**Background**
A rental firm hires out equipment for washing rooftop and field solar arrays. Its customers need a solar panel cleaning robot that one operator drives by radio without stepping on the glass. It must scrub off dust and also loosen lichen and droppings with pressurised water. Crews change daily, and units are dropped, dragged and hosed down.

**Goals**
- Scrub a strip at least 1.3 m wide, and reach at least 0.85 m across with high-pressure water, in the same pass.
- Travel at 20 m/min or more.
- Work on 20 degree slopes fully equipped, and on 25 degrees when only scrubbing.
- Keep cleaning over 10 mm steps between modules.
- Run 1.3 hours on a battery charge, or from an external supply.
- Be set up by two people in 15 minutes without tools.
- Let the hirer's workshop renew worn cleaning parts.

**Constraints**
- About 100 machines a year, at a middle price.
- At most 110 kg complete. For carrying to the roof, no load over 45 kg or longer than 1.65 m.
- Four people may lift the whole machine by its sides, 480 N a side.
- Mean pressure of the running gear on the glass, over its footprint: 7 kPa at most.
- Wash water arrives at 2 to 4 bar, up to 600 l/h, through a G1/2 hose end. That hose pulls with 50 N and must stay clear of the machine.
- The firm's pressure washers give 110 bar and up to 25 l/min through M22 x 1.5 hose ends. Their hose pulls with up to 200 N from any side.
- Protection to IP65; permanently wet outdoor use.
- One stop control on the machine must halt all movement and water. The machine must then hold on its slope without power.

---

**What the slope and the glass demand**

I take 92 kg complete as the working mass. On 20 degrees the slope pulls with 92 × 9.81 × sin 20° = 309 N. The two hoses add 250 N, so the drives must give 559 N. On 25 degrees, without the 18 kg high-pressure tool, the slope pull is 307 N.

1. **Tracks, not wheels.** Four rubber wheels with contact patches of 40 × 95 mm would press with 903 N / 0.0152 m² = 59 kPa. Two tracks with 900 mm on the glass and 94 mm wide pads give 903 / (2 × 0.9 × 0.094) = 5.3 kPa. Five acetal rollers in each track spread the load between the end wheels.

2. **Four loads for the roof.** These are the chassis, the central unit with battery and electrics, the brush module and the spray module. A one-piece machine would break the 45 kg limit. The central unit hangs over two cross tubes and is held by two index plungers. The tools drop into forks on the tracks.

**Scrubbing and blasting**

3. **A roller brush behind.** It is 176 mm across and 1,451 mm over the tufts. Bearings at its outer ends would need a frame as wide as the brush. Two arms 718 mm apart, the spacing of the tracks, lead straight into the track forks instead. The price is a break of 33 mm between tufts at each arm. To keep it that small, the arm is 16 mm thick and holds the chain inside.

4. **Two spinning spray bars in front.** The nozzles stand about 22 mm above the glass, where a 25 degree fan is only 10 mm wide. A fixed row at that height would need 85 nozzles for 0.85 m. Two rotating bars need four, and use 4 × 5.7 = 22.8 l/min at 100 bar. One large hood would be over 0.85 m long in travel and would overhang too far; two of 532 mm stand side by side.

5. **No rotor motors.** At 110 bar each jet pushes with about 15 N. Tilted 15 degrees at 225 mm radius, two give 2 × 15 × sin 15° × 0.225 = 1.7 N m. The four jets lift with about 57 N, against a module weight of 177 N. The 6 mm seal stem loads each spindle with 11 MPa × 28.3 mm² = 311 N, which the lower of its two 6901 bearings carries.

**Staying on the glass over steps**

6. **Free pivots.** Both tools swing about 22 mm pins, up by 25 degrees. The worst moment is when the machine tips over a 10 mm edge under its middle: the rear brush must then follow by about 10 × 1,139 / 450 - 10 = 15 mm, and the front casters by about 10 × 1,557 / 450 - 10 = 25 mm. A drop of 4 degrees gives the brush 20 mm, and 3 degrees give the casters 37 mm. Plungers in arc slots limit the brush; fixed pegs between jaws limit the hoods.

7. **Coupling without loose parts.** The fork's mouth flares, cones centre the tool sideways, and a 5 mm stainless latch closes over the pin. A spring plunger locks the latch shut or parks it open.

**Driving, braking, scrubbing torque**

8. **Track drives.** A 200 W, 3,000 rpm motor gives 0.64 N m. Through 50:1 at 85 % this is 27 N m. At 66.8 mm pitch radius each track pulls 404 N, together 808 N against 559 N, or 657 N if the brush also pushes back with its 98 N. Turning on the slope takes about 280 + 175 = 455 N on the busier track, taking friction as 0.66, the least that the slope demands. That is above the rating but below the 808 N peak. Two motors in line at one end would need 2 × 350 = 700 mm between tracks that stand 604 mm apart, so they sit at opposite corners.

9. **Holding.** A spring brake of 1 N m on each motor holds about 750 N per track. Downhill, with both hoses pulling the same way, the tracks take in 559 N × 0.42 m/s = 235 W. A chopper at 30 V can burn 30² / 3.3 = 273 W for the short time of a descent; its resistor is rated for 100 W continuously.

10. **Brush drive.** The same motor size with 15:1 gives 8.6 N m at 200 rpm, or 98 N at the bristle tips. It lies on the pivot line, so its weight does not press on the bristles. A 05B chain carries the drive 316 mm to the brush.

**Frame, water and power**

11. **Frame.** Each track has two 5 mm aluminium plates, doweled by spigoted spacers so that the shaft bearings line up. Two 35 × 2 mm tubes join the tracks. Lifting by the sides puts 480 × 0.170 / 2 = 41 N m into each tube, or 25 MPa.

12. **Wash hose.** A swivelling boom carries it 1,290 mm from the swivel, clear of the brush at the side and behind, and just past the front casters, which swing out to 1,288 mm. At 1,060 mm the hose would drop onto the hoods with the boom within about 30 degrees of straight ahead. With 50 N at its tip the 28 × 2 mm tube bears about 64 MPa. Six nozzles of 1.6 l/min use 576 l/h at 3 bar.

13. **High-pressure hose.** Its inlet tee stands on a post bolted to a 5 mm stainless bridge, so the hose's pull bypasses the pipework.

14. **Supply.** The battery holds 25.6 V × 20 Ah = 512 Wh. At 360 W that is 1.4 hours when fully drained. A 1-0-2 switch selects battery or external supply and leaves the other inlet dead.

**Making**

With 100 machines a year, no piece gets hard tooling.
- Plates, guards, supports, rails: laser-cut, folded where needed.
- Wheels, shafts, spindles, bushes, plugs: turned, then milled where needed.
- Brush arms, grip brackets, bar blocks: milled.
- Hoods: spun from 1.2 mm stainless, with 3 mm doublers behind the casters.
- Cross tubes, side grips, spray pipe: sawn from tube.
- Bought: belts, gearmotors, brushes, chain, bearings, O-rings, rotor seals, casters, enclosure, electrics except the controller board, high-pressure fittings.

**Cables and hoses**
- Motor leads plug in at the box and seal on the motor's own socket, passing freely through the covers.
- Low-pressure tubes are 10 mm with push-in ends, so a tool comes off without spanners.
- Two high-pressure hoses run from the manifold to the rotors.

**Assembly and service**
1. Build each track on its inner plate, lay in the belt, close it with the outer plate and tension it.
2. Join the tracks with the cross tubes.
3. Wire the box, mount it with battery, valve, filter and boom, and hang the unit on the tubes.
4. Build the brush arms with bearings and chain, then add motor, brush, pipe and guards.
5. Fit rotors, casters and skirts to the hoods; join them with rails, manifold and arms.
6. Drop in both tools, latch them, connect leads and hoses.

The middle bristles come off as two half shells; each outer segment is held by one screw. Rotor spindles come out with their bearings for a seal change.

**Check against the brief**
- Scrubbing 1.3 m: met over the ends, 1,451 mm. Whether the bristles spread over the two 33 mm breaks is to be tested.
- High-pressure reach 0.85 m: 984 mm over the nozzle circles, but missed as a continuous strip. About 74 mm in the middle gets no direct jet; only the brush cleans it. Gapless circles at 25 m/min also need 420 / (2 × 10) = 21 turns a second; the rotors' speed must be worked out. A fifth, fixed nozzle with a wider fan must close this gap under its own shield. All five then share the washers' 25 l/min, at most 5 each, so their effect on lichen is to be tested.
- Speed: met, 3,000 / 50 × 0.42 = 25 m/min against 20.
- Slopes: drive force (808 N against 657) and brakes (1,500 N against 559) are sufficient. Grip is to be tested: fully equipped, the tracks need a friction of at least 559 / 848 = 0.66 on wet glass, 0.77 if the brush pushes back, and more where casters and brush take weight. If the glass gives less, the line reel must also pull steadily up the slope, with as much as the hoses' 250 N.
- 10 mm steps: met at both tools, 15 of 20 mm and 25 of 37 mm.
- Glass pressure: met over the footprint, 5.3 kPa against 7. The tread blocks' own faces cover just under half of it and press with about 11 kPa; peaks under the rollers are to be tested.
- 1.3 hours: to be tested; it uses over 90 % of the charge. An aged battery keeps about 80 %, so a larger one is needed. Even fully drained, the battery leaves only 512 / 1.3 - 360 = 34 W for the jet valve's coil and the edge sensors. External supply: met, by a 70 A inlet against the 60 A fuse.
- Mass: about 92 kg, with 31 kg for the heaviest load; estimates, to be weighed.
- Longest load: met, 1,545 mm against 1,650 for the central unit with its boom pointing ahead, 255 mm behind the swivel and 1,290 mm before it; the brush module is 1,461 mm. With the boom trailing the unit would be about 1,745 mm long, so the boom must point ahead when it is carried.
- Side lift: met, at 25 MPa in the cross tubes and 480 × 388 / 4 / 464 = 100 MPa in a handle held at its middle, against yields of about 65 MPa at the tubes' welds and 170 MPa in the handle.
- Setup: no tools needed; the 15 minutes are to be tested.
- Workshop renewal: met for brushes and rotor seals.
- Hose connections: met. Wash flow: 576 of 600 l/h at 3 bar, but 665 with 4 bar at the nozzles, which calls for a pressure reducer. Hose pulls: the boom's tube bears 64 MPa, but the 17.7 mm necks of nipple and spindle see up to 135 MPa before notch and preload, still to be calculated; the spray module under 200 N from the side is to be tested. Hose clear of the machine: met past brush and hoods, which reach 1,221 mm from the swivel. Not shown past the casters: 1,290 mm against 1,288 mm leaves nothing for tolerances or sway, so the boom must grow, by 105 mm at most. Missed ahead, where the boom meets the pressure hose, which rises from its inlet 895 mm from the swivel; the boom's path round it has still to be worked out.
- IP65: to be tested on the whole machine. Permanently wet use: missed by the zinc-plated casters, branch tee and hose tails and by the steel backs of the hoods' skirts, which must all become stainless.
- Stop control: missed for the high-pressure water. The button stops drives and wash water and closes the brakes, but not the jets and the rotors that they turn. A normally closed valve for 110 bar and 25 l/min behind the inlet tee must shut them off, fed from the robot's 24 V outlet, which the button cuts; the manifold must be rearranged to make room for it.
- Radio: the receiver is in the box, the transmitter not in the model yet; range is to be tested.
- Price: not costed.

There are no edge sensors. The operator must watch the edge, and six eye bolts take safety lines. Sensors at all four corners must stop the drives in time; their reach depends on the stopping distance on wet glass, still to be measured. On slopes a self-locking line reel, anchored above the array, must catch the machine if it slides; line and eye bolts have to be sized for that.

**Open points**

The model that follows lacks these changes.
- Needed before release: edge sensors, line reel, jet valve, a path for the boom round the pressure hose, fifth nozzle, larger battery, longer boom, pressure reducer, stainless casters, fittings and skirt backs, transmitter.

design.py (build123d, millimetres) builds the pieces and their assembly, and ends with product, the parts list, where each made piece names the folder of its shop programs. Its other words: bodies: what moves as one, the first standing still; joins: how the copies of a body hold; joints: a tree, each at 0 in the pose drawn; stops: copies that meet at the end of a range; couples: gears, screws, belts and cables; rolls: how it runs on the floor; cables: drawn only; order: each copy with the way it comes from, and how far; show: about six seconds of the product at work; along: threaded on before the wire is fixed; yearly: how many are made in a year; spec: the ratings, loads, sizes and flows of such a product; drives: what moves each axis; tools: tool points with their payload. Part 1 of 5:

FILE: design.py
"""Tracked solar panel cleaning robot with a roller brush behind and twin rotary spray hoods in front.

x is travel, y is across, z is normal to the glass. Flat pieces are drawn in XY, round ones along Z.
"""
import math
from collections import defaultdict
from functools import cache

from build123d import *
from build123d.topology import SkipClean


# ---------------------------------------------------------------- sizes: tracks
# A turned piece is a list of steps (diameter, z at its end), from z = 0 up. A cone has a third number, the diameter at its end.
TRACK_Y = 359
WHEEL_X, AXLE_Z = 450, 80
PLATE_T, PLATE_H, PLATE_GAP = 5, 128, 104
PLATE_IN, PLATE_OUT = PLATE_GAP / 2, PLATE_GAP / 2 + PLATE_T
PLATE_WINDOWS, WINDOW_R = [(99, 85, 162, 74), (349, 80, 86, 84)], 16  # x, z, length, height
SIGHT_HOLE, SIGHT_D = (243, 95), 36
SHAFT_HOLE_D, FLANGE_PILOT, BEARING_RECESS = 36, (38, 2.5), (42, 2.5)  # bored seats that keep gearhead and outer bearing in line
BELT_W, BELT_BACK, BELT_PITCH, BELT_TOOTH_R = 95, 5.5, 20, 5
BELT_LUG, BELT_LUG_LEAD = (22, 12, 13), 3  # a guide lug on each tooth: width, length, height; the chamfer at its tip
LUG_GROOVE_W, LUG_GROOVE_DEPTH = BELT_LUG[0] + 2, BELT_LUG[2] + 1  # in wheels and rollers alike: the belt's edge stays 2.5 off the plates
TREAD_PADS, TREAD_PAD, TREAD_ROWS, TREAD_BLOCKS = (35, 9), (23.4, 10.5), 3, 10  # pads on a run and round a wheel; length, depth
TREAD_BLOCK, TREAD_ROW_PITCH = (5.4, 7, 2.5), 8.6
WHEEL_D, WHEEL_W, WHEEL_TEETH, WHEEL_GAP_R = 131, 80, 21, 5.2
WHEEL_GROOVE = (WHEEL_D - 2 * LUG_GROOVE_DEPTH, (WHEEL_W - LUG_GROOVE_W) / 2, (WHEEL_W + LUG_GROOVE_W) / 2)  # floor diameter, from, to
WHEEL_BODY = [(WHEEL_D, WHEEL_W)]
DRIVE_WHEEL_BORE, KEYWAY_DEPTH = [(106, 24), (22, 56), (106, WHEEL_W)], 2.8
IDLER_BORE = [(106, 14), (41.975, 26), (36, 54), (41.975, 66), (106, WHEEL_W)]  # N7 seats for two 6004, still tight in aluminium at 65 C
WHEEL_HOLES, WHEEL_HOLE_D, WHEEL_HOLE_R = 6, 22, 37
IDLER_AXLE = [(14, 19), (19.9, 45), (19.99, 57), (25, 85), (19.99, 97), (19.9, 123), (14, 142)]  # g6 seats: the inner rings stand still, between collar and spacers
IDLER_SPACER, IDLER_SPACER_BORE = [(26, 25.9)], [(20.1, 25.9)]  # from each inner ring to its plate, with 0.1 of end play
IDLER_SLOT_X, IDLER_SLOT_L = -440, 66
TENSION_X, TENSION_Y, TENSION_BLOCK, TENSION_SCREWS = -495, 64, (14, 32, 14), (-10, 10)  # two screws hold the block square to its plate
DRIVE_SHAFT = [(34, 42), (21.98, 74), (21.9, 112.5), (20.01, 124.2)]
SHAFT_CAP, CAP_THREAD = [(26, 5)], (6, 10)  # clamps bearing, sleeve and wheel on the shaft
DRIVE_SOCKET, SOCKET_SLOT_DEPTH = [(16, 30)], 10  # takes the gearhead's shaft
DRIVE_SHAFT_Y, WHEEL_KEY, WHEEL_KEY_Z = 58, (6, 28, 3.5), 58  # DIN 6885 key: width, length, depth of its seat
DRIVE_SLEEVE, DRIVE_SLEEVE_BORE = [(26, 38.5)], [(22.2, 38.5)]
HOUSING, HOUSING_BORE, HOUSING_BOLT_R = [(80, 5), (50, 21)], [(42, 9.5), (34, 18)], 32  # slips over a 6004 and holds it in the plate's recess
CLINCH_NUT = (8.7, 0.9, 11, 4)  # M6: shank and its length, body and its height
ROLLER_AXLE, AXLE_THREAD = [(12, PLATE_GAP)], (6, 14)
ROLLER, ROLLER_BORE = [(20, 11), (38, 91), (20, 102)], [(12.2, 102)]
CENTRE_ROLLER = [(24, 25), (120, 77), (24, 102)]
BELT_INSIDE_Z = AXLE_Z - WHEEL_D / 2 + BELT_TOOTH_R
ROLLERS = [(x, BELT_INSIDE_Z + ROLLER[1][0] / 2) for x in (-260, -130, 130, 260)]
CENTRE_ROLLER_AT = (0, BELT_INSIDE_Z + CENTRE_ROLLER[1][0] / 2)
SPACER_SEAT, SPIGOT_L, SPACER_THREAD, EYE_X, EYE_Z = 12, 4, (8, 20), 200, 120  # the spacers' spigots dowel one plate to the other
PLATE_SPACER = [(SPACER_SEAT - 0.02, SPIGOT_L), (16, SPIGOT_L + PLATE_GAP), (SPACER_SEAT - 0.02, 2 * SPIGOT_L + PLATE_GAP)]
INNER_EYE = (-272, 130)
TUBE_X, TUBE_Z, TUBE_D, TUBE_WALL = 290, 97, 35, 2
TUBE_SLEEVE, TUBE_SLEEVE_BORE = [(25, PLATE_GAP)], [(10.5, PLATE_GAP)]
TUBE_PLUG, TUBE_BOLT = [(17.8, 4), (TUBE_D, 14), (30.9, 34)], 10
TUBE_PLUG_FLATS, TUBE_PIN_HOLE = 15, 12  # the flats hold the hole within 0.6 of the hanger's plunger, whose pin has 2 of room all round
TUBE_L = 2 * (TRACK_Y - PLATE_OUT - 10)
GRIP_X, GRIP_Z, GRIP_OUT, GRIP_D, GRIP_WALL = 205, 85, 46, 20, 2
GRIP_BRACKET, GRIP_SOCKET, GRIP_THREAD = (22, 28), 12, (8, 18)  # thickness, height; depth of the tube's socket
GRIP_L = 2 * GRIP_X - GRIP_BRACKET[0] + 2 * GRIP_SOCKET

# ---------------------------------------------------------------- sizes: tool couplings
PIVOT_X, PIVOT_Z, PIVOT_D, PIVOT_PLAY = 395, 205, 22, 0.3
EAR, EAR_R = [(322, 130), (322, 220), (430, 220), (482, 202), (482, 130)], 8
FORK_FLARE = (5, 30)  # the fork's mouth opens from this height above the pin, at this angle
GUIDE_D, GUIDE_L, GUIDE_PLAY = 40, 5, (0.5, 2.5)  # cones that steer a tool into its forks; their play toward the ear and toward the latch
TOOL_GAP = 10  # from the ear to the tool's disc or arm
TOOL_DROP, TOOL_LIFT = 4, 25  # the drop lets the bristles bend by 20 at most
HOOD_DROP = 3  # the front casters sink 37: they keep to the glass with the front track wheels on a step of 21
STOP_R, STOP_ANGLE, STOP_D, STOP_THREAD = 55, -165, 8, (16, 1.5)
STOP_BODY_L, STOP_STROKE, STOP_PLAY = 14, 8, 0.5  # the plunger's body guides its pin across the gap
HOOD_STOP_R, HOOD_STOP_ANGLE = 62, -65  # a fixed peg on each front ear, between two jaws of the hood's arm
STOP_PEG, PEG_THREAD = [(16, 20)], (6, 13)  # its screw lies flush on the belt's side
LATCH_T, LATCH_PIVOT, LATCH_LOCK = 5, (442, PIVOT_Z), (466, 190)
LATCH_HOOK_RISE, LATCH_HOOK_R, LATCH_EYE_R, LATCH_TAIL_R, LATCH_PLAY = 5, 16, 13, 15, 0.5
LATCH_SCREW, LATCH_SHOULDER, LATCH_EYE = 5, (7, 5.15), 7.1  # DIN 923
LATCH_SPOT_D, LATCH_EYE_T = 13, 4.8  # a spot face under the screw's head sets the eye's thickness: 0.35 of end play on thick sheet too
LOCK_D, LOCK_HOLE, LOCK_THREAD, LOCK_STROKE, LOCK_PARKED = 6, 6.3, (12, 1.5), 6, 90  # a second hole parks the latch open

# ---------------------------------------------------------------- sizes: gearmotors
GEARHEAD_D, GEARHEAD_L, MOTOR_D, MOTOR_L = 63, 125, 65, 185  # under the covers
PILOT_D, GEARHEAD_BOLT_R, OUTPUT_D, OUTPUT_L, OUTPUT_KEY = 35, 26, 16, 38, 5
FLANGE_T, FLANGE_BOLT_R, FLANGE_ANGLES = 10, 52, (0, 120, 240)
FLANGE_BACK, FLANGE_FACE = FLANGE_PILOT[1], FLANGE_PILOT[1] + FLANGE_T
MOTOR_FLANGE = [(FLANGE_PILOT[0] - 0.02, FLANGE_BACK), (124, FLANGE_FACE), (70.7, FLANGE_FACE + 12)]
MOTOR_FLANGE_BORE = [(PILOT_D + 0.05, FLANGE_FACE), (GEARHEAD_D + 0.6, MOTOR_FLANGE[-1][1])]
COVER_D, COVER_WALL, COVER_L, CONNECTOR_Z, CONNECTOR_HOLE = 75, 1.8, 337, 272, 21
MOTOR_SOCKET_R, MOTOR_SOCKET_DEPTH, CONNECTOR_L = 31, 9, 28  # the motor's own sealed socket is sunk in its case, so that a cover slides over it
COVER_SCREW_Z, COVER_SCREW_ANGLES = 6, (90, 270)  # into the flange's spigot
COVER_DRAIN_D, COVER_DRAIN_ZS = 6, (22, 318)  # underneath
COVER_CAP = [(COVER_D, 3), (71.3, 11)]
COVER_RING, COVER_RING_BORE = [(70.6, 34)], [(MOTOR_D + 0.2, 34)]  # steadies the cover's far end on the motor

# ---------------------------------------------------------------- sizes: central unit
BASE_Z, BASE_T, BASE_LIP, BASE_LIP_L, BASE_BEND_R = 74, 4, 34, 294, 5
BASE_OUTLINE = [(0, 0, 504, 444, 22), (65, 0, 170, 570, 30)]  # x, y, length, width, corner radius
BASE_OPENINGS = [(65, -241, 126, 44, 16), (65, 241, 126, 44, 16), (97, 0, 210, 290, 30), (-160, -176, 130, 52, 22)]  # two grips, and two to save weight
HANGER, HANGER_WALL, HANGER_L = 50, 6, 310
HANGER_TOP = TUBE_Z + TUBE_D / 2 + HANGER_WALL
FLOOR_Z = BASE_Z + BASE_T
BOW_D, BOW_SPAN, BOW_H, BOW_R, BOW_THREAD = 10, 200, 42, 20, (4, 8)
BOX_X, BOX_SIZE, BOX_H, BOX_WALL, LID_H = 97, (300, 400), 160, 4, 40
BOX_POST = (141, 191)
BOX_POSTS = [(sx * BOX_POST[0], sy * BOX_POST[1]) for sx in (-1, 1) for sy in (-1, 1)]
SEAL_POST_R, SEAL_CORNER_R = 9, 4  # the seal passes inside the corner posts, which leaves the lid's screws out in the wet
LID_WELL_D, LID_SCREW_Z = 13, 14
GASKET_T, GASKET_SQUEEZE = 4, 1.2  # a tongue on the box presses so far into the sponge when the lid lands on the posts
SEAL_LINE, TONGUE_W, GASKET_W, LID_GROOVE_W = -2.5, 2.5, 5.8, 6  # the seal's middle, from the wall's outer face; widths
SOCKET_Z, RIGHT_SOCKETS, LEFT_SOCKETS = 97, (86, 29, -27, -83), (86, 29)  # in the box's own frame
START_BUTTON, VENT, MAIN_SWITCH = (130, 94), (72, 94), (150, 112)  # y, z
STOP_BUTTON = (-103, 131)  # x, z: on the left wall, above the track and the plugs, with room for a palm
SWITCH_STUDS = {"battery": (12, 10), "transformer": (-12, -10), "common": (12, -10)}
INLET_PLUS_X = -12  # the same contact of both inlets is plus
INLET_SCREWS = [(-38, 0), (38, 0)]
TRAY_Z, TRAY_T, TRAY_SIZE = 12, 4, (260, 360)
TRAY_SCREWS = [(sx * 118, sy * 165) for sx in (-1, 1) for sy in (-1, 1)]
BOARD_AT, BOARD_SIZE, BOARD_T, STANDOFF_L, STANDOFF_D = (-62, -50), (100, 140), 1.6, 12, 4.2
BOARD_HOLES = [(sx * 45, sy * 65) for sx in (-1, 1) for sy in (-1, 0, 1)]
BOARD_PLUGS = {"supply": (-30, 59), "stop": (-14, 59), "coil": (0, 59), "valve": (14, 59), "start": (30, 59), "receiver": (-24, -59), "outlet": (24, -59),
               "driver 1": (42, -44), "driver 2": (42, -20), "driver 3": (42, 20), "driver 4": (42, 44), "right brake": (-8, -59), "left brake": (6, -59)}
DRIVER_X, DRIVER_YS = 72, (-117, -39, 39, 117)
FUSE_WAYS, FUSE_FEED_X, MINUS_WAYS = (-38, -22, -6, 10, 26), 42, (-42, -30, -18, -6, 6, 18, 30, 42)
CHOPPER, CHOPPER_WAYS = (56, 20, 28), {"minus": -20, "plus": 0, "resistor": 20}
RESISTOR, RESISTOR_LEAD_X = (140, 20, 40), -55
TRAY_UNITS = [  # piece, x, y, turn, half the pitch of its two screws
    *[("Motor driver", DRIVER_X, y, 0, 45) for y in DRIVER_YS],
    ("Contactor", -40, 105, 90, 33), ("Fuse holder", -100, 100, 90, 44), ("Radio receiver", -62, -150, 0, 37),
    ("Fuse block", 4, 72, 90, 57), ("Minus bar", 4, -72, 90, 57), ("Control fuse", -62, 36, 0, 27),
    ("Brake chopper", -75, 100, 90, 35), ("Brake resistor", 20, 167, 0, 77)]
BATTERY_X, BATTERY, BATTERY_GLAND = -170, (152, 260, 85), (-46, 36)
STRAP_W, STRAP_T = 25, 1.5
BUFFER_D, BUFFER_H = 20, 20
BATTERY_BUFFERS = [(BATTERY_X, s * (BATTERY[1] + BUFFER_D + 1) / 2) for s in (-1, 1)]  # keep it from sliding out of its strap
TOP_Z, TOP_T, SUPPORT_T, SUPPORT_R = 297, 6, 3, 4
TOP_TAIL = [(-163, 0, 194, 206, 22), (-66, 0, 44, 262, 8)]  # x, y, length, width, corner radius
TOP_CROSS_X, TOP_CROSS_BAR, TOP_CROSS_ANGLE = 68, (336, 34), 39
TOP_NOSE_X, TOP_NOSE_W, TOP_NOSE_R = (182, 305), 262, 90
TOP_DROOP, TOP_BEND_R, TOP_BLEND_R = 15, 9, 3  # nose and tail are folded down
TOP_FOLD_X, TOP_END_SCREW_X, TOP_END_SCREW_Y = {1: 212, -1: -148}, {1: 274, -1: -236}, 15  # 1 is the nose and -1 the tail; as they lie before folding
TOP_CORNER_SCREW = {1: (284, 80), -1: (-244, 88)}
REAR_REACH, REAR_WINDOW = 32, (176, 50, 30)  # width, sill, corner radius
FRONT_REACH, FRONT_WINDOW, KEY_HOLE_D = 34, (56, 23, 14), 12  # window: width, margin above and below, corner radius
REAR_SUPPORT_X, REAR_SUPPORT_W, REAR_SCREW_X, REAR_FOOT_Y, REAR_HEAD_Y = -57, 260, -76, 100, 118
FRONT_SUPPORT_X, FRONT_SUPPORT_W, FRONT_SCREW_X, FRONT_FOOT_Y = 254, 100, 276, 36  # the tail support stands likewise on the rear hanger
TOP_SCREWS = [(REAR_SCREW_X, s * REAR_HEAD_Y) for s in (-1, 1)]
BUFFERS = [(195, s * REAR_HEAD_Y) for s in (-1, 1)]  # between top plate and lid
FILTER_X, FILTER_Y, FILTER_Z, FILTER_SCREWS, FILTER_AXIS = -118, 103, 272, (-15, 15), (-14, 57)  # the axis lies above and outside the screws
BRACKET_W, BRACKET_SCREW_Y = 48, 82
VALVE_AT, VALVE_SCREWS = (-170, 178), (-15, 15)
SWIVEL_X, BOOM_Z, BOOM_ANGLE = -100, 356, -105
SWIVEL_SPINDLE = [(20, 14), (17.7, 17), (50, 22), (28.5, 23), (25.01, 30), (24.9, 52), (24.9, 56, 20.01), (20.01, 96.5)]  # M20 x 1.5, a 6805, a 6804
SWIVEL_Z = 286
SWIVEL_INLET, ELBOW_DROP = (12, 12, 1.5), 18  # M12 x 1.5 for the elbow: diameter, depth, pitch
SWIVEL_BORE, SWIVEL_PORT = (10.5, 74), 8
O_RING, UPPER_O_RING, PORT_O_RING, O_RING_GROOVE = (21, 2.5), (16, 2.5), (17, 2), 3.4
SWIVEL_RINGS = {O_RING: 46, UPPER_O_RING: 85.5}  # the upper ring is the smaller, and passes the boom's port without touching
SWIVEL_HEAD = [(51, 22), (55, 73)]
SWIVEL_HEAD_BORE = [(37.02, 7), (33, 12), (27, 15, 25.1), (25.1, 57.5), (22, 60, 20.2), (20.2, 65.5), (28, 66), (32.02, 73)]  # a cone leads each ring in
SWIVEL_WEEP = (2.5, 9.5)  # diameter, height: between the lower ring and its bearing
BOOM_SEAT, BOOM_RECESS = (29, 23.5), (21, 3)  # spot face: diameter, distance from the axis; the O-ring's recess in it
BOOM_LEAD_IN = (1.2, 20)  # length and angle of the cone that leads that ring in, ISO 3601-2
BOOM_MOUTH_R = BOOM_RECESS[0] / 2 + BOOM_LEAD_IN[0] * math.tan(math.radians(BOOM_LEAD_IN[1]))
SWIVEL_CAP = [(36, 5)]
BOOM_D, BOOM_WALL, BOOM_L = 28, 2, 1190  # the hose leaves it just outside the front casters' swing
BOOM_NIPPLE, BOOM_NIPPLE_BORE, BOOM_NIPPLE_FLATS = [(20, 8), (17.7, 11), (BOOM_D, 25), (23.9, 75)], [(10, 75)], 24  # M20 x 1.5
BOOM_TIP, BOOM_TIP_BORE = [(20.96, 12), (18.2, 15), (32, 25), (23.9, 60)], [(12, 60)]  # G1/2

# ---------------------------------------------------------------- sizes: brush module (arms about the pivot, guards about the brush)
ARM_L, ARM_ANGLE, ARM_ROOT_R, ARM_TIP_R, ARM_LOBE_R = 316, 21.7, 75, 50, 16
ARM_T, ARM_COVER_T, ARM_FLOOR, ARM_POCKET_R = 16, 2, 3, 38.5
ARM_BOSS, ARM_SEAT, ARM_SEAT_BORE, ARM_THREAD = (53, 8.5), (37, 7), 33, (4, 9)  # takes a 6805 from the left face
ARM_RETAINER_D, ARM_RETAINER_T, ARM_RETAINER_BOLT_R = 56, 2, 22.5
ARM_YS = (-250, 468)  # the left face of each arm
COUPLING_ANGLE, DISC_T, PIVOT_BOLT = 67, 10, 10
DISC_WINDOW = (50, 40, 45, 24)  # radius, angle from a bolt, sweep, width
DISC_SIGHT_ANGLE = 40
SPROCKET_HUB_D, ARM_COVER_HOLE, HUB_SEAL, ARM_DRAIN_D = 35, 36, (50, 34.6, 3), 5  # a greased felt ring wipes each hub: outside, bore, thickness
SHOE, SHOE_R, SHOE_SOCKET = (36, 14, 12), 40, (6.1, 10)  # the chain's tension shoe: length, height, thickness; crown; the hole for its screw
SHOE_FROM_ROOT, SHOE_BAY, SHOE_SCREW_Z = 116, ((20, 21.5), 6), 9.5  # along the arm's lower edge; the corner of its bay, and that corner's radius
DISC_SPACER, DISC_SPACER_BORE = [(18, 14)], [(8.5, 14)]
GUIDE_END = TOOL_GAP - GUIDE_PLAY[0]
NECK_END = TOOL_GAP + PLATE_T + LATCH_T + GUIDE_PLAY[1]
PIVOT_BUSH, PIVOT_BUSH_BORE = [(GUIDE_D, GUIDE_END - GUIDE_L), (GUIDE_D, GUIDE_END, PIVOT_D), (PIVOT_D, NECK_END)], [(10.2, NECK_END)]
PIVOT_WASHER, PIVOT_WASHER_BORE = [(GUIDE_D, 3), (GUIDE_D, 3 + GUIDE_L, PIVOT_D)], [(10.2, 3 + GUIDE_L)]
CROSS_SHAFT_D, CROSS_SHAFT_THREAD = 22, (8, 26)
CROSS_SHAFT_L = ARM_YS[1] - ARM_T - ARM_COVER_T - DISC_SPACER[0][1] - DISC_T - ARM_YS[0] - FLANGE_T
SLEEVE_L, SLEEVE_T, SLEEVE_R, SLEEVE_CONNECTOR = 320, 1.5, (35.7, 11.2), 90
CHAIN_PITCH, CHAIN_TEETH, CHAIN_Z = 8, 25, 10.5  # 05B-1
PINION_HUB, PINION_SCREW_Z = (SPROCKET_HUB_D, 19), 23  # the set screw lies outside the arm's cover
JOURNAL = [(24.95, 70), (28.5, 73.5), (25.01, 80.5), (24.98, 93), (24.95, 163)]
JOURNAL_KEY, JOURNAL_KEY_Z, JOURNAL_SCREW = (5, 10, 3), 87.5, 30
JOURNAL_SPACER, JOURNAL_SPACER_BORE = [(28.5, 12.5)], [(25.1, 12.5)]
CORE_GAPS, CORE_OVERHANG = (3.5, 1.5), 12.5  # left and right of an arm; out of the guard's ends
BRUSH_D, CORE_D, CORE_BORE, TUFTS, TUFT_RING = 176, 60, 40, 26, 32
MIDDLE_CORE_BORE = 54  # an aluminium tube ties both journals into one shaft, so that the two bearings carry the overhangs between them
SHELL_T, SHELL_GAP, SHELL_SCREW_Z = 3, 0.4, 60  # the middle bristles come off their core in two half shells
GUARD = [(-86, 94), (3, 122), (73, 109), (125, 57), (119, -32)]
GUARD_T, GUARD_R, GUARD_LS, GUARD_PORT = 1.5, 2, (450, 250), (24, 18, 28)  # port: diameter, from the lip, from the end
GUARD_SCREWS, STRIP_SCREW, LIP_SCREW = [(0, 34), (2, 37), (3, 55)], (3, 83), (0, 7)  # facet, distance along it
RIB_T, RIB_R, ROD_AT, PIPE_AT, PIPE_D, PIPE_WALL = 8, 90, (49, 98), (-68, 77), 16, 3
PIPE_PLUG = (12, 8)  # M12 x 1
RIB_BOLTS, RIB_FOOT, RIB_HEEL_Y, RIB_THREAD = [(100, 40), (74, 82)], 75, 62, (4, 8)
RIB_OPENING_W, RIB_HOLE, RIB_SLOT = 11, (106, 35), (103.5, 78, 30)  # radius, angle, sweep
GUARD_ROD_D, GUARD_ROD_THREAD = 16, (6, 16)
BRUSH_W = 2 * sum(GUARD_LS) + 2 * (ARM_T + ARM_COVER_T)
NOZZLE_YS, NOZZLE_ANGLE, FEED_Y = (-625, -375, -125, 125, 375, 625), 225, BRUSH_W / 2 - GUARD_PORT[2]
NOZZLE_DEFLECTION = 58  # each tip turns its fan down into the bristles, so that the whole brush runs wet both ways

# ---------------------------------------------------------------- sizes: hood module
HOOD_X, HOOD_Y, HOOD_SPAN, DECK_Z = 815, -7, 534, 85
HOOD_R, HOOD_T, HOOD_CORNER, HOOD_STEP, HOOD_H, HOOD_RIM_R = 260, 1.2, 7, 58, 68, 266
SKIRT_SCREWS, SKIRT_SCREW_Z, SKIRT_GAP = 8, -52, 3  # the strip's ends leave a gap, so that it springs into the hood
SKIRT_ANGLES = [(k + 0.5) * 360 / SKIRT_SCREWS for k in range(SKIRT_SCREWS)]  # none faces the other hood
DECK_PLUG = (63, 160)
RAIL_X, RAIL_L, RAIL_T, RAIL_LEG, RAIL_H, RAIL_END_H = 154, 886, 3, (-18, 22), 45, 16
RAIL_TAPER_Y, RAIL_WEB_SPARES, RAIL_HOSE_HOLE = 240, 190, 14
GROMMET, GROMMET_BORE = [(18, 2), (RAIL_HOSE_HOLE, 2 + RAIL_T), (15.4, 4 + RAIL_T)], [(10.5, 4 + RAIL_T)]
RAIL_BOLTS, RAIL_SPARES, HANDLE_Y, HANDLE_Z = (100, 267, 390), (143, 425), 80, 28
LUG_W, LUG_H, LUG_FOOT, LUG_SLOT, LUG_BOLT_Z = 30, 106, 48, (26, 38), 177
SHEET_T, ANGLE_T, BRIDGE_T = 3, 4, 5  # arms and braces; lugs and caster tabs; the bridge
CORNER_R, PAD_R = 6, 4  # the free corners of rails and lugs; of the arms' pads
HOOD_ARM_YS = (-TRACK_Y - PLATE_OUT - TOOL_GAP, TRACK_Y - PLATE_OUT - TOOL_GAP)
YOKE_X, YOKE_W, YOKE_Z = 362, 68, (158, 228)
HOOD_ARM_NECK = [(450, 228), (560, 196)]  # the upper edge ahead of the yoke
HOOD_ARM_JAWS = [(448, YOKE_Z[0]), (444, 142), (377, 134), (374, YOKE_Z[0])]  # under the pivot
REAR_PAD_Z, FRONT_PAD_Z, PAD_W, PAD_SLOT = (140, 160, 192, 198), (142, 152, 190, 204), 42, (174, 20)  # heights of the corners; middle and length of the slot
ARCH_X, ARCH_Z = 800, (182, 218)
BRACE_ROOT_Z, BRACE_TIP_Z = (172, 223), (162, 191)
BRACE, BRACE_BOLT, BRACE_SCREW = [(368, -42), (424, -42), (592, -3), (641, -3)], (624, 177), (377, 188)
BAR_BLOCK, BAR_BLOCK_Z, BAR_BLOCK_SCREW_Z, BLOCK_THREAD_DEPTH = (50, 48, 20), 180, 219, 11
HOOD_BAR_L, HOOD_BAR_WALL = 822, 2
BAR_PLUG_HEAD, BAR_PLUG_RIBS = 3, (3, 6, 9)  # ribbed insert for 22 x 2 tube
BAR_SPACER, BAR_SPACER_BORE = [(GUIDE_D, GUIDE_END - GUIDE_L), (GUIDE_D, GUIDE_END, PIVOT_D + 1.4)], [(PIVOT_D + 0.2, GUIDE_END)]
BAR_COLLAR, BAR_COLLAR_BORE = [(GUIDE_D, 9), (GUIDE_D, 9 + GUIDE_L, PIVOT_D + 1.4)], [(PIVOT_D + 0.1, 9 + GUIDE_L)]
CASTER_R, CASTER_H, CASTER_D, CASTER_TRAIL = 342, 70, 50, 24
CASTERS = {"Right": [SKIRT_ANGLES[0]], "Left": [SKIRT_ANGLES[-1], SKIRT_ANGLES[4]]}
CASTER_SHIM = 6  # washers under the front tabs only: the rear caster stands so much higher, clears module clamps, and carries the hoods when they are unhooked
TAB_W, TAB_Z, TAB_BOTTOM, TAB_BOLTS_Z = 44, CASTER_H + CASTER_SHIM, DECK_Z - HOOD_STEP, (46, 59)  # a skirt screw passes through its foot as well
DOUBLER_T, DOUBLER_Z, DOUBLER_SWEEP = 3, (38.5, 76.5), 30  # behind each tab, from the skirt's back up to the deck's corner
UNION, UNION_SOCKET = [(38, 10), (60, 14), (30, 38), (19.7, 41), (22, 54)], (14, 9)  # pressure washer nipple M22 x 1.5, for a 14 spigot
UNION_BORE, UNION_PORT = [(24.01, 32), (8.4, 34.2), (6.2, 43.5)], 4.5  # H7 for two 6901, drain ring and spacer; the stem's O-ring; stem and spring
SEAL_STEM, SEAL_SEAT, SEAL_BORE = (6, 10), (7, 3), 4.2  # lapped carbide faces; 110 bar on the stem is 311 N, 0.22 of the lower bearing's C0
STEM_O_RING, SEAL_SPRING = (6, 1.5), (0.6, 5.8, 3.5, 9, 6)  # wire, outside, active coils, free and fitted length
DRAIN_RING, DRAIN_RING_BORE, V_RING_H = [(23.9, 2), (17, 3.5)], [(20, 0.7), (10.6, 3.5)], 4.5  # roofs the bearings; a V-ring runs on its raised middle
SEAL_SPACER, SEAL_SPACER_BORE, SEAL_SPACER_GROOVE = [(23.9, 12)], [(20, 10), (6.1, 12)], (22.4, 0.9, 3.9)  # backs the stem's O-ring
BEARING_SPACER, BEARING_SPACER_BORE = [(23.9, 6)], [(20, 6)]  # leads the seal's thrust past the balls
UNION_BOLT_R, WEEP_D, WEEP_RISE = 24.5, 2.5, 2.2  # the weep holes open below the drain ring's top
RETAINER, RETAINER_BORE, RETAINER_BOLT_R, RETAINER_THREAD = [(UNION[0][0], 4)], [(12.4, 3.3), (20, 4)], 15.5, (3, 8)
ROTOR_SPINDLE = [(10, 8), (8.5, 10), (11.9, 20), (12.01, 26), (15, 32), (12.01, 38), (10, 46.5)]  # M10 x 1
ROTOR_SPINDLE_BORE, SEAT_POCKET = [(4.5, ROTOR_SPINDLE[-1][1])], (7.1, 2)
SPINDLE_FLATS = (10, 15.8)  # a spanner holds it between hub and retainer: across, up to
ROTOR_HUB, HUB_CROSS_Z, NOZZLE_BOSS, BOSS_CROSS_Z = [(24, 27)], 9, [(18, 25)], 17
HUB_PORT, BOSS_PORT = (12, 21), (9, 19)  # M10 x 1: depth of thread, depth drilled
SPRAY_R, SPRAY_TUBE, SPRAY_TILT = 225, (10, 1.5, 215), -15  # the jets turn the bar the way that tightens its thread
MANIFOLD_Z, TEE_XS, CLAMP_X, CLAMP_SCREW_Y = 112, (795, 891, 937), 843, 13
TEE_SEAT, TEE_REACH, TEE_NUT, TEE_BODY = 17, 32, 22, 18  # ISO 8434-1 12L: pipe stop and nut face from the centre, across the nut, across the body
TEE_POST_D, TEE_POST_THREAD = 25, 8  # under the inlet's tee: it leads the pull of the pressure hose into the bridge, past the pipe
INLET_BORE, POPPET_LIFT = [(8, 20), (13, 36), (7, 41), (UNION_SOCKET[0], 50)], 3  # standpipe, the check valve's chamber, its seat, the hose's socket
BRIDGE_SIDE = [(-RAIL_X - 13, 24), (-70, 24), (-42, 38), (80, 38), (108, 24), (RAIL_X + 13, 24)]
MANIFOLD_PIPE, MANIFOLD_L = (12, 1.5), TEE_XS[1] - TEE_XS[0] - 2 * TEE_SEAT

# ---------------------------------------------------------------- features
X, Y, Z = Vector(1, 0, 0), Vector(0, 1, 0), Vector(0, 0, 1)
UP, DOWN = (Align.CENTER, Align.CENTER, Align.MIN), (Align.CENTER, Align.CENTER, Align.MAX)
CUT = Mode.SUBTRACT
PITCH = {3: 0.5, 4: 0.7, 5: 0.8, 6: 1, 8: 1.25, 10: 1.5, 12: 1.75}
CLEAR = {3: 3.4, 4: 4.5, 5: 5.5, 6: 6.6, 8: 9, 10: 11}
DRILL_POINT = 0.3  # height of a 118 degree point, in diameters
CENTRE_DEPTH = 2.5


def at(x, y, z, up=Z, along=None):
    """A place whose z points along up, and whose x points along along."""
    up = Vector(up).normalized()
    return Location(Plane((x, y, z), x_dir=along or (Y if abs(up.X) > 0.9 else X - up * up.X), z_dir=up))


def polar(r, angle, centre=(0, 0)):
    return centre[0] + r * math.cos(math.radians(angle)), centre[1] + r * math.sin(math.radians(angle))


def heading(angle):
    return Vector(*polar(1, angle))


def half_section(steps, bore=(), edge=0.5):
    """The corners (r, z) of a turned piece, up the outside and down the bore, with its outer edges broken."""
    def stairs(rows):
        starts = [0, *(row[1] for row in rows)]
        return list(dict.fromkeys(p for (d, z, *cone), start in zip(rows, starts) for p in ((d / 2, start), ((cone or [d])[0] / 2, z))))

    length = steps[-1][1]
    inside = stairs([*bore, (0, length)] if not bore or bore[-1][1] < length else bore)
    corners, out = [Vector(p) for p in stairs(steps) + inside[::-1]], []
    for k, p in enumerate(corners):
        a, b = corners[k - 1] - p, corners[(k + 1) % len(corners)] - p
        if p.X > 0 and b.cross(a).Z > 0 and a.dot(b) > -0.01 and min(a.length, b.length) > 0.2:
            size = min(edge, 0.4 * a.length, 0.4 * b.length)
            out += [p + a.normalized() * size, p + b.normalized() * size]
        else:
            out.append(p)
    return [(round(p.X, 3), round(p.Y, 3)) for p in out]


def polygon(points, plane=Plane.XY, radius=0):
    with BuildSketch(plane) as sketch:
        with BuildLine():
            Polyline(*points, close=True)
        make_face()
        if radius:
            fillet(sketch.vertices(), radius)
    return sketch.sketch


def turned(steps, bore=(), edge=0.5):
    revolve(polygon(half_section(steps, bore, edge), Plane.XZ), Axis.Z)


def groove(floor_d, z0, z1, outside_d):
    revolve(polygon([(floor_d / 2, z0), (outside_d, z0), (outside_d, z1), (floor_d / 2, z1)], Plane.XZ), Axis.Z, mode=CUT)


def rod(d, z0, z1, mode=Mode.ADD):
    with Locations((0, 0, z0)):
        Cylinder(d / 2, z1 - z0, align=UP, mode=mode)


def block(x0, x1, y0, y1, z0, z1, mode=Mode.ADD):
    with Locations(((x0 + x1) / 2, (y0 + y1) / 2, z0)):
        Box(x1 - x0, y1 - y0, z1 - z0, align=UP, mode=mode)


def flats(across, z0, z1):
    """Two spanner flats, facing along x."""
    for x in (across / 2, -1.5 * across):
        block(x, x + across, -across, across, z0, z1, CUT)


def prism(across_flats, z0, z1, sides=6):
    """A hexagon, or a knurl of many sides, as a solid to add or subtract."""
    with BuildPart() as part:
        with BuildSketch(Plane.XY.offset(z0)):
            RegularPolygon(across_flats / 2, sides, major_radius=False)
        extrude(amount=z1 - z0)
    return part.part


def flutes(count, d, width, z0, z1):
    """Shallow grip flutes along a round of diameter d."""
    with PolarLocations(d / 2 + width / 4, count):
        rod(width, z0, z1, CUT)


def drilled(d, depth):
    """A blind hole down from the current places, ending in the drill's point."""
    Cylinder(d / 2, depth, align=DOWN, mode=CUT)
    with Locations(at(0, 0, -depth, -Z)):
        Cone(d / 2, 0, DRILL_POINT * d, align=UP, mode=CUT)


def centre_hole(z):
    with Locations((0, 0, z)):
        Cone(0, CENTRE_DEPTH * math.tan(math.pi / 6), CENTRE_DEPTH, align=DOWN, mode=CUT)


def tap_drill(d, pitch=None):
    return round(d - (pitch or PITCH[d]) + 0.01, 1)


def tapped(d, depth, pitch=None):
    """A blind thread, drilled three pitches deeper."""
    Cylinder(d / 2, depth, align=DOWN, mode=CUT)
    drilled(tap_drill(d, pitch), depth + 3 * (pitch or PITCH[d]))


def countersunk(d, depth):
    """A clearance hole for an ISO 10642 screw."""
    Cylinder(CLEAR[d] / 2, depth, align=DOWN, mode=CUT)
    Cone(d / 2, 1.12 * d, 0.62 * d, align=DOWN, mode=CUT)


def holes(d, points):
    with Locations(*points):
        Circle(d / 2, mode=CUT)


def rounded(rectangles, mode=Mode.ADD):
    for x, y, *size in rectangles:
        with Locations((x, y)):
            RectangleRounded(*size, mode=mode)


def key_seat(width, length, depth):
    with BuildPart() as seat:
        with BuildSketch():
            SlotOverall(length, width)
        extrude(amount=-depth)
    return seat.part


def folded(corners, t, radius, plane):
    """The section of a folded sheet: corners lie on one face, and the metal is to the left of their way."""
    points = [Vector(p) for p in corners]
    lefts = [Z.cross(b - a).normalized() for a, b in zip(points, points[1:])]
    other = [p + (m + n) * (t / (1 + m.dot(n))) for p, m, n in zip(points, [lefts[0], *lefts], [*lefts, lefts[-1]])]
    with BuildSketch(plane) as sketch:
        with BuildLine():
            Polyline(*points, *other[::-1], close=True)
        make_face()
        for p, q, m, n in zip(points[1:], other[1:], lefts, lefts[1:]):
            outer, inner = (p, q) if m.cross(n).Z > 0 else (q, p)
            fillet(sketch.vertices().sort_by_distance(outer)[0], radius + t)
            fillet(sketch.vertices().sort_by_distance(inner)[0], radius)
    return sketch.sketch


def tube(d, wall, length):
    with BuildPart() as part:
        with BuildSketch():
            Circle(d / 2)
            Circle(d / 2 - wall, mode=CUT)
        extrude(amount=length)
    return part.part


def arc_slot(centre, r, start, sweep, width):
    with BuildLine() as path:
        CenterArc(centre, r, start, sweep)
    return SlotArc(path.edges()[0], width, mode=Mode.PRIVATE)


def stop_slot(centre, r, start, sweep, d):
    """The slot in a tool, whose ends meet a pin of that diameter at full drop and full lift."""
    short = math.degrees(STOP_PLAY / r)
    return arc_slot(centre, r, start + short, sweep - 2 * short, d + 2 * STOP_PLAY)


def belt_outline(circles):
    """The outline drawn taut round circles (centre, radius), which are listed anticlockwise."""
    normals = []
    for (a, r), (b, s) in zip(circles, circles[1:] + circles[:1]):
        span = Vector(b) - Vector(a)
        normals.append(math.degrees(math.atan2(span.Y, span.X) - math.acos((r - s) / span.length)))
    with BuildSketch() as sketch:
        with BuildLine():
            for k, (centre, r) in enumerate(circles):
                following = circles[(k + 1) % len(circles)]
                CenterArc(centre, r, normals[k - 1], (normals[k] - normals[k - 1]) % 360)
                Line(polar(r, normals[k], centre), polar(following[1], normals[k], following[0]))
        make_face()
    return sketch.sketch


# ---------------------------------------------------------------- standard parts
CAP_HEAD = {3: (5.5, 2.5), 4: (7, 3), 5: (8.5, 4), 6: (10, 5), 8: (13, 6), 10: (16, 8)}  # head, key
BUTTON_HEAD = {3: (5.7, 1.65, 2), 4: (7.6, 2.2, 2.5), 5: (9.5, 2.75, 3), 6: (10.5, 3.3, 4)}  # head, height, key
HEXAGON = {4: (7, 2.8, 3.2), 5: (8, 3.5, 4.7), 6: (10, 4, 5.2), 8: (13, 5.3, 6.8), 10: (16, 6.4, 8.4)}  # across flats, head, nut
NYLOC_H, THIN_NUT = {5: 6.2, 6: 7, 8: 9.2}, {16: (24, 8), 20: (30, 10)}  # height; across flats, height
WASHER = {5: (5.3, 10, 1), 6: (6.4, 18, 1.6), 8: (8.4, 21, 4), 10: (10.5, 20, 2)}
BEARINGS = {6004: (20, 27, 42, 12), 6804: (20, 23.8, 32, 7), 6805: (25, 28.8, 37, 7), 6901: (12, 15.8, 24, 6)}  # bore, inner ring, outside, width
BEARING_CLEARANCE = "C3"  # the ring that turns is pressed, the other slides


@cache
def make_cap_screw(d, length):
    head, key = CAP_HEAD[d]
    with BuildPart() as part:
        revolve(polygon([(0, -length), (d / 2 - 0.4, -length), (d / 2, 0.4 - length), (d / 2, 0), (head / 2, 0),
                         (head / 2, 0.9 * d), (0.45 * head, d), (0, d)], Plane.XZ), Axis.Z)
        add(prism(key, 0.45 * d, d), mode=CUT)
    return part.part


@cache
def make_button_screw(d, length):
    head, height, key = BUTTON_HEAD[d]
    with BuildPart() as part:
        revolve(polygon([(0, -length), (d / 2 - 0.4, -length), (d / 2, 0.4 - length), (d / 2, 0), (head / 2, 0), (head / 2, 0.15 * height),
                         (0.4 * head, 0.62 * height), (0.24 * head, height), (0, height)], Plane.XZ), Axis.Z)
        add(prism(key, 0.3 * height, height), mode=CUT)
    return part.part


@cache
def make_countersunk_screw(d, length):
    with BuildPart() as part:
        revolve(polygon([(0, -length), (d / 2 - 0.4, -length), (d / 2, 0.4 - length), (d / 2, -0.62 * d), (1.12 * d, 0), (0, 0)], Plane.XZ), Axis.Z)
        add(prism(BUTTON_HEAD[d][2], -0.42 * d, 0), mode=CUT)
    return part.part


@cache
def make_set_screw(d, length):
    with BuildPart() as part:
        revolve(polygon([(0, -length), (d / 2 - 0.6, -length), (d / 2, 0.6 - length), (d / 2, 0), (0, 0)], Plane.XZ), Axis.Z)
        add(prism(d / 2, -d / 2, 0), mode=CUT)
    return part.part


@cache
def make_hexagon_bolt(d, length):
    with BuildPart() as part:
        add(prism(HEXAGON[d][0], 0, HEXAGON[d][1]))
        rod(d, -length, 0)
    return part.part


@cache
def make_nut(d):
    with BuildPart() as part:
        add(prism(HEXAGON[d][0], 0, HEXAGON[d][2]))
        Hole(d / 2)
    return part.part


@cache
def make_nyloc_nut(d):
    with BuildPart() as part:
        add(make_nut(d))
        rod(0.94 * HEXAGON[d][0], 0, NYLOC_H[d])
        Hole(d / 2)
    return part.part


@cache
def make_dome_nut():
    with BuildPart() as part:
        add(prism(HEXAGON[8][0], 0, 6.4))
        rod(12.3, 6.4, 9.8)
        with Locations((0, 0, 9.8)):
            Sphere(6.15)
        rod(8, 0, 9.6, CUT)  # M8
    return part.part


@cache
def make_thin_nut(d):
    with BuildPart() as part:
        add(prism(THIN_NUT[d][0], 0, THIN_NUT[d][1]))
        Hole(d / 2)
    return part.part


@cache
def make_clinch_nut():
    shank, depth, body, height = CLINCH_NUT
    with BuildPart() as part:
        rod(shank, -depth, 0)
        rod(body, 0, height)
        Hole(3)  # M6
    return part.part


@cache
def make_lock_nut(d):
    with BuildPart() as part:
        add(prism(d + 5, 0, 5))
        Hole(d / 2)
    return part.part


@cache
def make_washer(d):
    bore, outside, t = WASHER[d]
    return tube(outside, (outside - bore) / 2, t)


@cache
def make_inner_ring(number):
    bore, ring, _, width = BEARINGS[number]
    return tube(ring, (ring - bore) / 2, width)


@cache
def make_outer_ring(number):
    _, ring, outside, width = BEARINGS[number]
    with BuildPart() as part:
        turned([(outside, width)], [(ring + 0.1, width)], 0.3)
    return part.part


@cache
def make_key(width, length):
    with BuildPart() as part:
        add(key_seat(width, length, width))
    return part.part


# ---------------------------------------------------------------- tracks
LATCH_REACH, LOCK_R = LATCH_PIVOT[0] - PIVOT_X, math.dist(LATCH_PIVOT, LATCH_LOCK)
LOCK_ANGLE = math.degrees(math.asin((LATCH_LOCK[1] - LATCH_PIVOT[1]) / LOCK_R))
LATCH_OPEN = 180 + LOCK_ANGLE - math.degrees(math.acos((LATCH_REACH ** 2 + LOCK_R ** 2 - (LATCH_TAIL_R + PIVOT_D / 2) ** 2) / (2 * LATCH_REACH * LOCK_R)))  # its tail meets the pin
STOP_SPOT, HOOD_STOP_SPOT = polar(STOP_R, STOP_ANGLE, (PIVOT_X, PIVOT_Z)), polar(HOOD_STOP_R, HOOD_STOP_ANGLE, (PIVOT_X, PIVOT_Z))
SPACER_SPOTS = [(-EYE_X, EYE_Z), (EYE_X, EYE_Z)]
OUTER_PEG_SCREW, INNER_PEG_SCREW = at(*HOOD_STOP_SPOT, 0, -Z), at(-HOOD_STOP_SPOT[0], HOOD_STOP_SPOT[1], PLATE_T)


def plate_face(ear):
    """What both side plates share. ear is 1 at the drive end and -1 at the idler."""
    def flip(p):
        return ear * p[0], p[1]

    with BuildSketch() as face:
        with Locations((0, AXLE_Z)):
            SlotCenterToCenter(2 * WHEEL_X, PLATE_H)
        add(polygon([flip(p) for p in EAR][::-ear], radius=EAR_R))
        with Locations(flip((PIVOT_X, PIVOT_Z + 20))):
            SlotCenterToCenter(40, PIVOT_D + PIVOT_PLAY, rotation=90, mode=CUT)
        left, right = ((ear * PIVOT_X + s * (PIVOT_D + PIVOT_PLAY) / 2, PIVOT_Z + FORK_FLARE[0]) for s in (-1, 1))
        add(polygon([left, right, polar(PIVOT_D, 90 - FORK_FLARE[1], right), polar(PIVOT_D, 90 + FORK_FLARE[1], left)]), mode=CUT)
        for x, z, length, height in PLATE_WINDOWS:
            with Locations((x, z), (-x, z)):
                RectangleRounded(length, height, WINDOW_R, mode=CUT)
        holes(SIGHT_D, [SIGHT_HOLE, (-SIGHT_HOLE[0], SIGHT_HOLE[1])])
        with Locations((IDLER_SLOT_X, AXLE_Z)):
            SlotOverall(IDLER_SLOT_L, IDLER_AXLE[0][0] + 0.3, mode=CUT)
        holes(CLEAR[5], [(TENSION_X, AXLE_Z + z) for z in TENSION_SCREWS])
        holes(CLEAR[6], [*ROLLERS, CENTRE_ROLLER_AT])
        holes(SPACER_SEAT, SPACER_SPOTS)
        holes(STOP_THREAD[0], [flip(STOP_SPOT)])
        holes(LATCH_SCREW, [flip(LATCH_PIVOT)])
        holes(LOCK_HOLE, [flip(latch_arc(turn)) for turn in (0, LOCK_PARKED)])
    return face.sketch


@cache
def make_outer_plate():
    with BuildPart() as part:
        with BuildSketch():
            add(plate_face(1))
            holes(CLEAR[TUBE_BOLT], [(-TUBE_X, TUBE_Z), (TUBE_X, TUBE_Z)])
            holes(CLEAR[8], [(-GRIP_X, GRIP_Z), (GRIP_X, GRIP_Z)])
            holes(CLINCH_NUT[0], [polar(HOUSING_BOLT_R, a, (WHEEL_X, AXLE_Z)) for a in FLANGE_ANGLES])
            holes(SHAFT_HOLE_D, [(WHEEL_X, AXLE_Z)])
        extrude(amount=PLATE_T)
        with Locations((WHEEL_X, AXLE_Z, PLATE_T)):
            rod(BEARING_RECESS[0], -BEARING_RECESS[1], 0, CUT)
        with Locations(OUTER_PEG_SCREW):
            countersunk(PEG_THREAD[0], PLATE_T)
    return part.part

@cache
def make_inner_plate():
    with BuildSketch() as seat:
        Circle(TUBE_PLUG[0][0] / 2 + 0.15)
        Rectangle(TUBE_PLUG_FLATS + 0.3, TUBE_D, mode=Mode.INTERSECT)
    with BuildPart() as part:
        with BuildSketch():
            add(plate_face(-1))
            with Locations((-TUBE_X, TUBE_Z), (TUBE_X, TUBE_Z)):
                add(seat.sketch, mode=CUT)
            holes(CLEAR[8], [INNER_EYE, *[polar(FLANGE_BOLT_R, a, (WHEEL_X, AXLE_Z)) for a in FLANGE_ANGLES]])
            holes(FLANGE_PILOT[0], [(WHEEL_X, AXLE_Z)])
        extrude(amount=PLATE_T)
        with Locations(INNER_PEG_SCREW):
            countersunk(PEG_THREAD[0], PLATE_T)
    return part.part


def on_loop(s, pitch_r, half_span, r):
    """The point at radius r that lies s along a loop over two equal wheels, anticlockwise from the top of the +x wheel."""
    straight, bend = 2 * half_span, math.pi * pitch_r
    lap, s = divmod(s, straight + bend)
    x, y = (half_span - s, r) if s <= straight else polar(r, 90 + 180 * (s - straight) / bend, (-half_span, 0))
    return (-x, -y) if lap % 2 else (x, y)


def tread_pad():
    """One rubber pad of small blocks, with its tread face at z = 0."""
    length, depth = TREAD_PAD
    with BuildPart() as pad:
        block(-length / 2, length / 2, -BELT_W / 2 + 0.5, BELT_W / 2 - 0.5, -depth, -TREAD_BLOCK[2])
        with GridLocations(TREAD_ROW_PITCH, (BELT_W - 1) / TREAD_BLOCKS, TREAD_ROWS, TREAD_BLOCKS):
            Box(*TREAD_BLOCK, align=DOWN)
    return pad.part


def guide_lug():
    """It stands on the belt's inside, which is at z = 0, with x across the belt."""
    width, length, height = BELT_LUG
    with BuildPart() as lug:
        block(-width / 2, width / 2, -length / 2, length / 2, -1, height)
        chamfer(lug.edges().group_by(Axis.Z)[-1].filter_by(Axis.Y), BELT_LUG_LEAD)
    return lug.part


@cache
def make_track_belt():
    """An endless toothed belt with a row of guide lugs, and rubber pads vulcanised on."""
    pitch_r = WHEEL_TEETH * BELT_PITCH / math.tau
    teeth, within = ([Vector(on_loop(k * BELT_PITCH, pitch_r, WHEEL_X, r)) for k in range(4 * WHEEL_X // BELT_PITCH + WHEEL_TEETH)] for r in (WHEEL_D / 2, 0))
    lug = guide_lug()
    with BuildPart() as carcass:
        with BuildSketch():
            SlotCenterToCenter(2 * WHEEL_X, WHEEL_D + 2 * BELT_BACK)
            SlotCenterToCenter(2 * WHEEL_X, WHEEL_D, mode=CUT)
            with Locations(*teeth):
                Circle(BELT_TOOTH_R)
        extrude(amount=BELT_W / 2, both=True)
        with Locations(*[at(*tooth, inner - tooth, Z) for tooth, inner in zip(teeth, within)]):
            add(lug)
    straight, round_end = TREAD_PADS
    half = [at(WHEEL_X * ((2 * k + 1) / straight - 1), AXLE_Z, 0, Y, X) for k in range(straight)]
    half += [at(*polar(AXLE_Z - 1, a, (WHEEL_X, 0)), 0, heading(a), heading(a + 90)) for a in ((k + 0.5) * 180 / round_end - 90 for k in range(round_end))]
    pad = tread_pad()
    with SkipClean():
        return carcass.part.fuse(*[Rot(0, 0, turn) * place * pad for turn in (0, 180) for place in half])


def toothed_wheel(bore):
    turned(WHEEL_BODY, bore)
    groove(*WHEEL_GROOVE, WHEEL_D)
    with PolarLocations(WHEEL_D / 2, WHEEL_TEETH, start_angle=90):
        rod(2 * WHEEL_GAP_R, 0, WHEEL_W, CUT)
    with PolarLocations(WHEEL_HOLE_R, WHEEL_HOLES):
        rod(WHEEL_HOLE_D, 0, WHEEL_W, CUT)


@cache
def make_drive_wheel():
    with BuildPart() as part:
        toothed_wheel(DRIVE_WHEEL_BORE)
        block(0, DRIVE_WHEEL_BORE[1][0] / 2 + KEYWAY_DEPTH, -WHEEL_KEY[0] / 2, WHEEL_KEY[0] / 2, 0, WHEEL_W, CUT)
    return part.part


@cache
def make_idler_wheel():
    with BuildPart() as part:
        toothed_wheel(IDLER_BORE)
    return part.part


@cache
def make_drive_shaft():
    with BuildPart() as part:
        turned(DRIVE_SHAFT, DRIVE_SOCKET)
        with Locations((0, 0, DRIVE_SHAFT[-1][1])):
            tapped(*CAP_THREAD)
        with Locations(at(0, 0, DRIVE_SOCKET[0][1], -Z)):
            drilled(OUTPUT_D - 2, 1)
        with Locations(at(DRIVE_SHAFT[0][0] / 2, 0, 0, X, Z)):
            add(key_seat(OUTPUT_KEY, 2 * DRIVE_SOCKET[0][1], SOCKET_SLOT_DEPTH), mode=CUT)
        with Locations(at(DRIVE_WHEEL_BORE[1][0] / 2, 0, WHEEL_KEY_Z, X, Z)):
            add(key_seat(*WHEEL_KEY), mode=CUT)
    return part.part


@cache
def make_drive_sleeve():
    with BuildPart() as part:
        turned(DRIVE_SLEEVE, DRIVE_SLEEVE_BORE)
    return part.part


def end_cap(steps):
    with BuildPart() as part:
        turned(steps, edge=1)
        with Locations((0, 0, steps[0][1])):
            countersunk(CAP_THREAD[0], steps[0][1])
    return part.part


@cache
def make_shaft_cap():
    return end_cap(SHAFT_CAP)


@cache
def make_bearing_housing():
    with BuildPart() as part:
        turned(HOUSING, HOUSING_BORE)
        with PolarLocations(HOUSING_BOLT_R, len(FLANGE_ANGLES)):
            Hole(CLEAR[6] / 2)
    return part.part


@cache
def make_idler_axle():
    with BuildPart() as part:
        turned(IDLER_AXLE)
        with Locations(*[at(0, 0, IDLER_AXLE[-1][1] / 2 + s * TENSION_Y, X) for s in (-1, 1)]):
            Hole(3)  # M6
    return part.part


@cache
def make_idler_spacer():
    with BuildPart() as part:
        turned(IDLER_SPACER, IDLER_SPACER_BORE)
    return part.part


@cache
def make_tension_block():
    with BuildPart() as part:
        Box(*TENSION_BLOCK, align=UP)
        with Locations(at(0, 0, TENSION_Y - PLATE_OUT, X)):
            Hole(CLEAR[6] / 2)
        with Locations(*[(0, y) for y in TENSION_SCREWS]):
            Hole(2.5)  # M5
    return part.part


def tapped_both_ends(steps, d, depth):
    turned(steps)
    with Locations(at(0, 0, 0, -Z), at(0, 0, steps[-1][1])):
        tapped(d, depth)


@cache
def make_roller_axle():
    with BuildPart() as part:
        tapped_both_ends(ROLLER_AXLE, *AXLE_THREAD)
    return part.part


@cache
def make_plate_spacer():
    with BuildPart() as part:
        tapped_both_ends(PLATE_SPACER, *SPACER_THREAD)
    return part.part


def roller_groove(steps):
    """Floor diameter, from and to. A roller rides on the teeth, and the guide lugs run between its two treads."""
    middle = steps[-1][1] / 2
    return steps[1][0] - 2 * (LUG_GROOVE_DEPTH - BELT_TOOTH_R), middle - LUG_GROOVE_W / 2, middle + LUG_GROOVE_W / 2


@cache
def make_support_roller():
    with BuildPart() as part:
        turned(ROLLER, ROLLER_BORE)
        groove(*roller_groove(ROLLER), ROLLER[1][0])
    return part.part


@cache
def make_centre_roller():
    with BuildPart() as part:
        turned(CENTRE_ROLLER, ROLLER_BORE)
        groove(*roller_groove(CENTRE_ROLLER), CENTRE_ROLLER[1][0])
    return part.part


@cache
def make_tube_sleeve():
    with BuildPart() as part:
        turned(TUBE_SLEEVE, TUBE_SLEEVE_BORE)
    return part.part


@cache
def make_cross_tube():
    with BuildPart() as part:
        add(tube(TUBE_D, TUBE_WALL, TUBE_L))
        with Locations(at(0, 0, TUBE_L / 2, X)):
            Hole(TUBE_PIN_HOLE / 2)
    return part.part


@cache
def make_tube_plug():
    with BuildPart() as part:
        turned(TUBE_PLUG)
        flats(TUBE_PLUG_FLATS, 0, TUBE_PLUG[0][1])
        Hole(TUBE_BOLT / 2)
    return part.part


@cache
def make_side_grip():
    return tube(GRIP_D, GRIP_WALL, GRIP_L)


def grip_bracket_face():
    with BuildSketch() as face:
        Circle(GRIP_BRACKET[1] / 2)
        Rectangle(GRIP_OUT, GRIP_BRACKET[1], align=(Align.MAX, Align.CENTER))
    return face.sketch


@cache
def make_grip_bracket():
    t = GRIP_BRACKET[0]
    with BuildPart() as part:
        extrude(grip_bracket_face(), t)
        rod(GRIP_D + 0.1, t - GRIP_SOCKET, t, CUT)
        with Locations(at(-GRIP_OUT, 0, t / 2, -X)):
            tapped(*GRIP_THREAD)
    return part.part


@cache
def make_eye_bolt():
    with BuildPart() as part:
        rod(8, -13, 0)
        rod(20, 0, 6)
        with Locations(at(0, 0, 18, X)):
            Torus(14, 4)
    return part.part


def latch_arc(turn):
    """Where the latch's plunger stands when the latch is so far open."""
    return polar(LOCK_R, LOCK_ANGLE - turn, LATCH_PIVOT)


@cache
def make_latch():
    """A tongue that lies over the tool's pin, and swings up and outward, clear of the brush's cross shaft."""
    with BuildPart() as part:
        with BuildSketch():
            add(belt_outline([(LATCH_LOCK, LATCH_TAIL_R), (LATCH_PIVOT, LATCH_EYE_R), ((PIVOT_X, PIVOT_Z + LATCH_HOOK_RISE), LATCH_HOOK_R)]))
            add(arc_slot(LATCH_PIVOT, LATCH_REACH, 180, 60, PIVOT_D + 2 * LATCH_PLAY), mode=CUT)
            with Locations((PIVOT_X, PIVOT_Z + LATCH_HOOK_RISE)):
                Rectangle(PIVOT_D, PIVOT_D, align=Align.MAX, mode=CUT)
            holes(LATCH_EYE, [LATCH_PIVOT])
            holes(LOCK_THREAD[0], [LATCH_LOCK])
        extrude(amount=LATCH_T)
        with Locations(LATCH_PIVOT):
            rod(LATCH_SPOT_D, 0, LATCH_T - LATCH_EYE_T, CUT)
    return part.part


@cache
def make_shoulder_screw():
    d, length = LATCH_SHOULDER
    with BuildPart() as part:
        rod(LATCH_SCREW, -length - 6, -length)
        rod(d, -length, 0)
        rod(11, 0, 2.7)
        block(-6, 6, -0.6, 0.6, 1.4, 3, CUT)
    return part.part


@cache
def make_latch_plunger():
    with BuildPart() as part:
        rod(LOCK_THREAD[0], -LATCH_T, 0)
        add(prism(14, 0, 5))
        rod(11, 5, 22)
        Hole(LOCK_D / 2 + 0.03)
        rod(9, 2, 8 + LOCK_STROKE, CUT)
    return part.part


@cache
def make_latch_pin():
    with BuildPart() as part:
        rod(LOCK_D, 0.5 - LATCH_T - LOCK_STROKE, 23)
        rod(8.9, 2, 8)
        revolve(polygon([(0, 22.1), (5.5, 22.1), (10, 28), (10, 32), (8, 34), (0, 34)], Plane.XZ), Axis.Z)
    return part.part


@cache
def make_stop_plunger():
    with BuildPart() as part:
        rod(STOP_D, -STOP_BODY_L - STOP_STROKE, 0)
        rod(STOP_THREAD[0], -STOP_BODY_L, 0)
        add(prism(19, 0, 6))
        revolve(polygon([(0, 6), (7, 6), (7, 18), (12, 22), (12, 30), (10, 32), (0, 32)], Plane.XZ), Axis.Z)
    return part.part
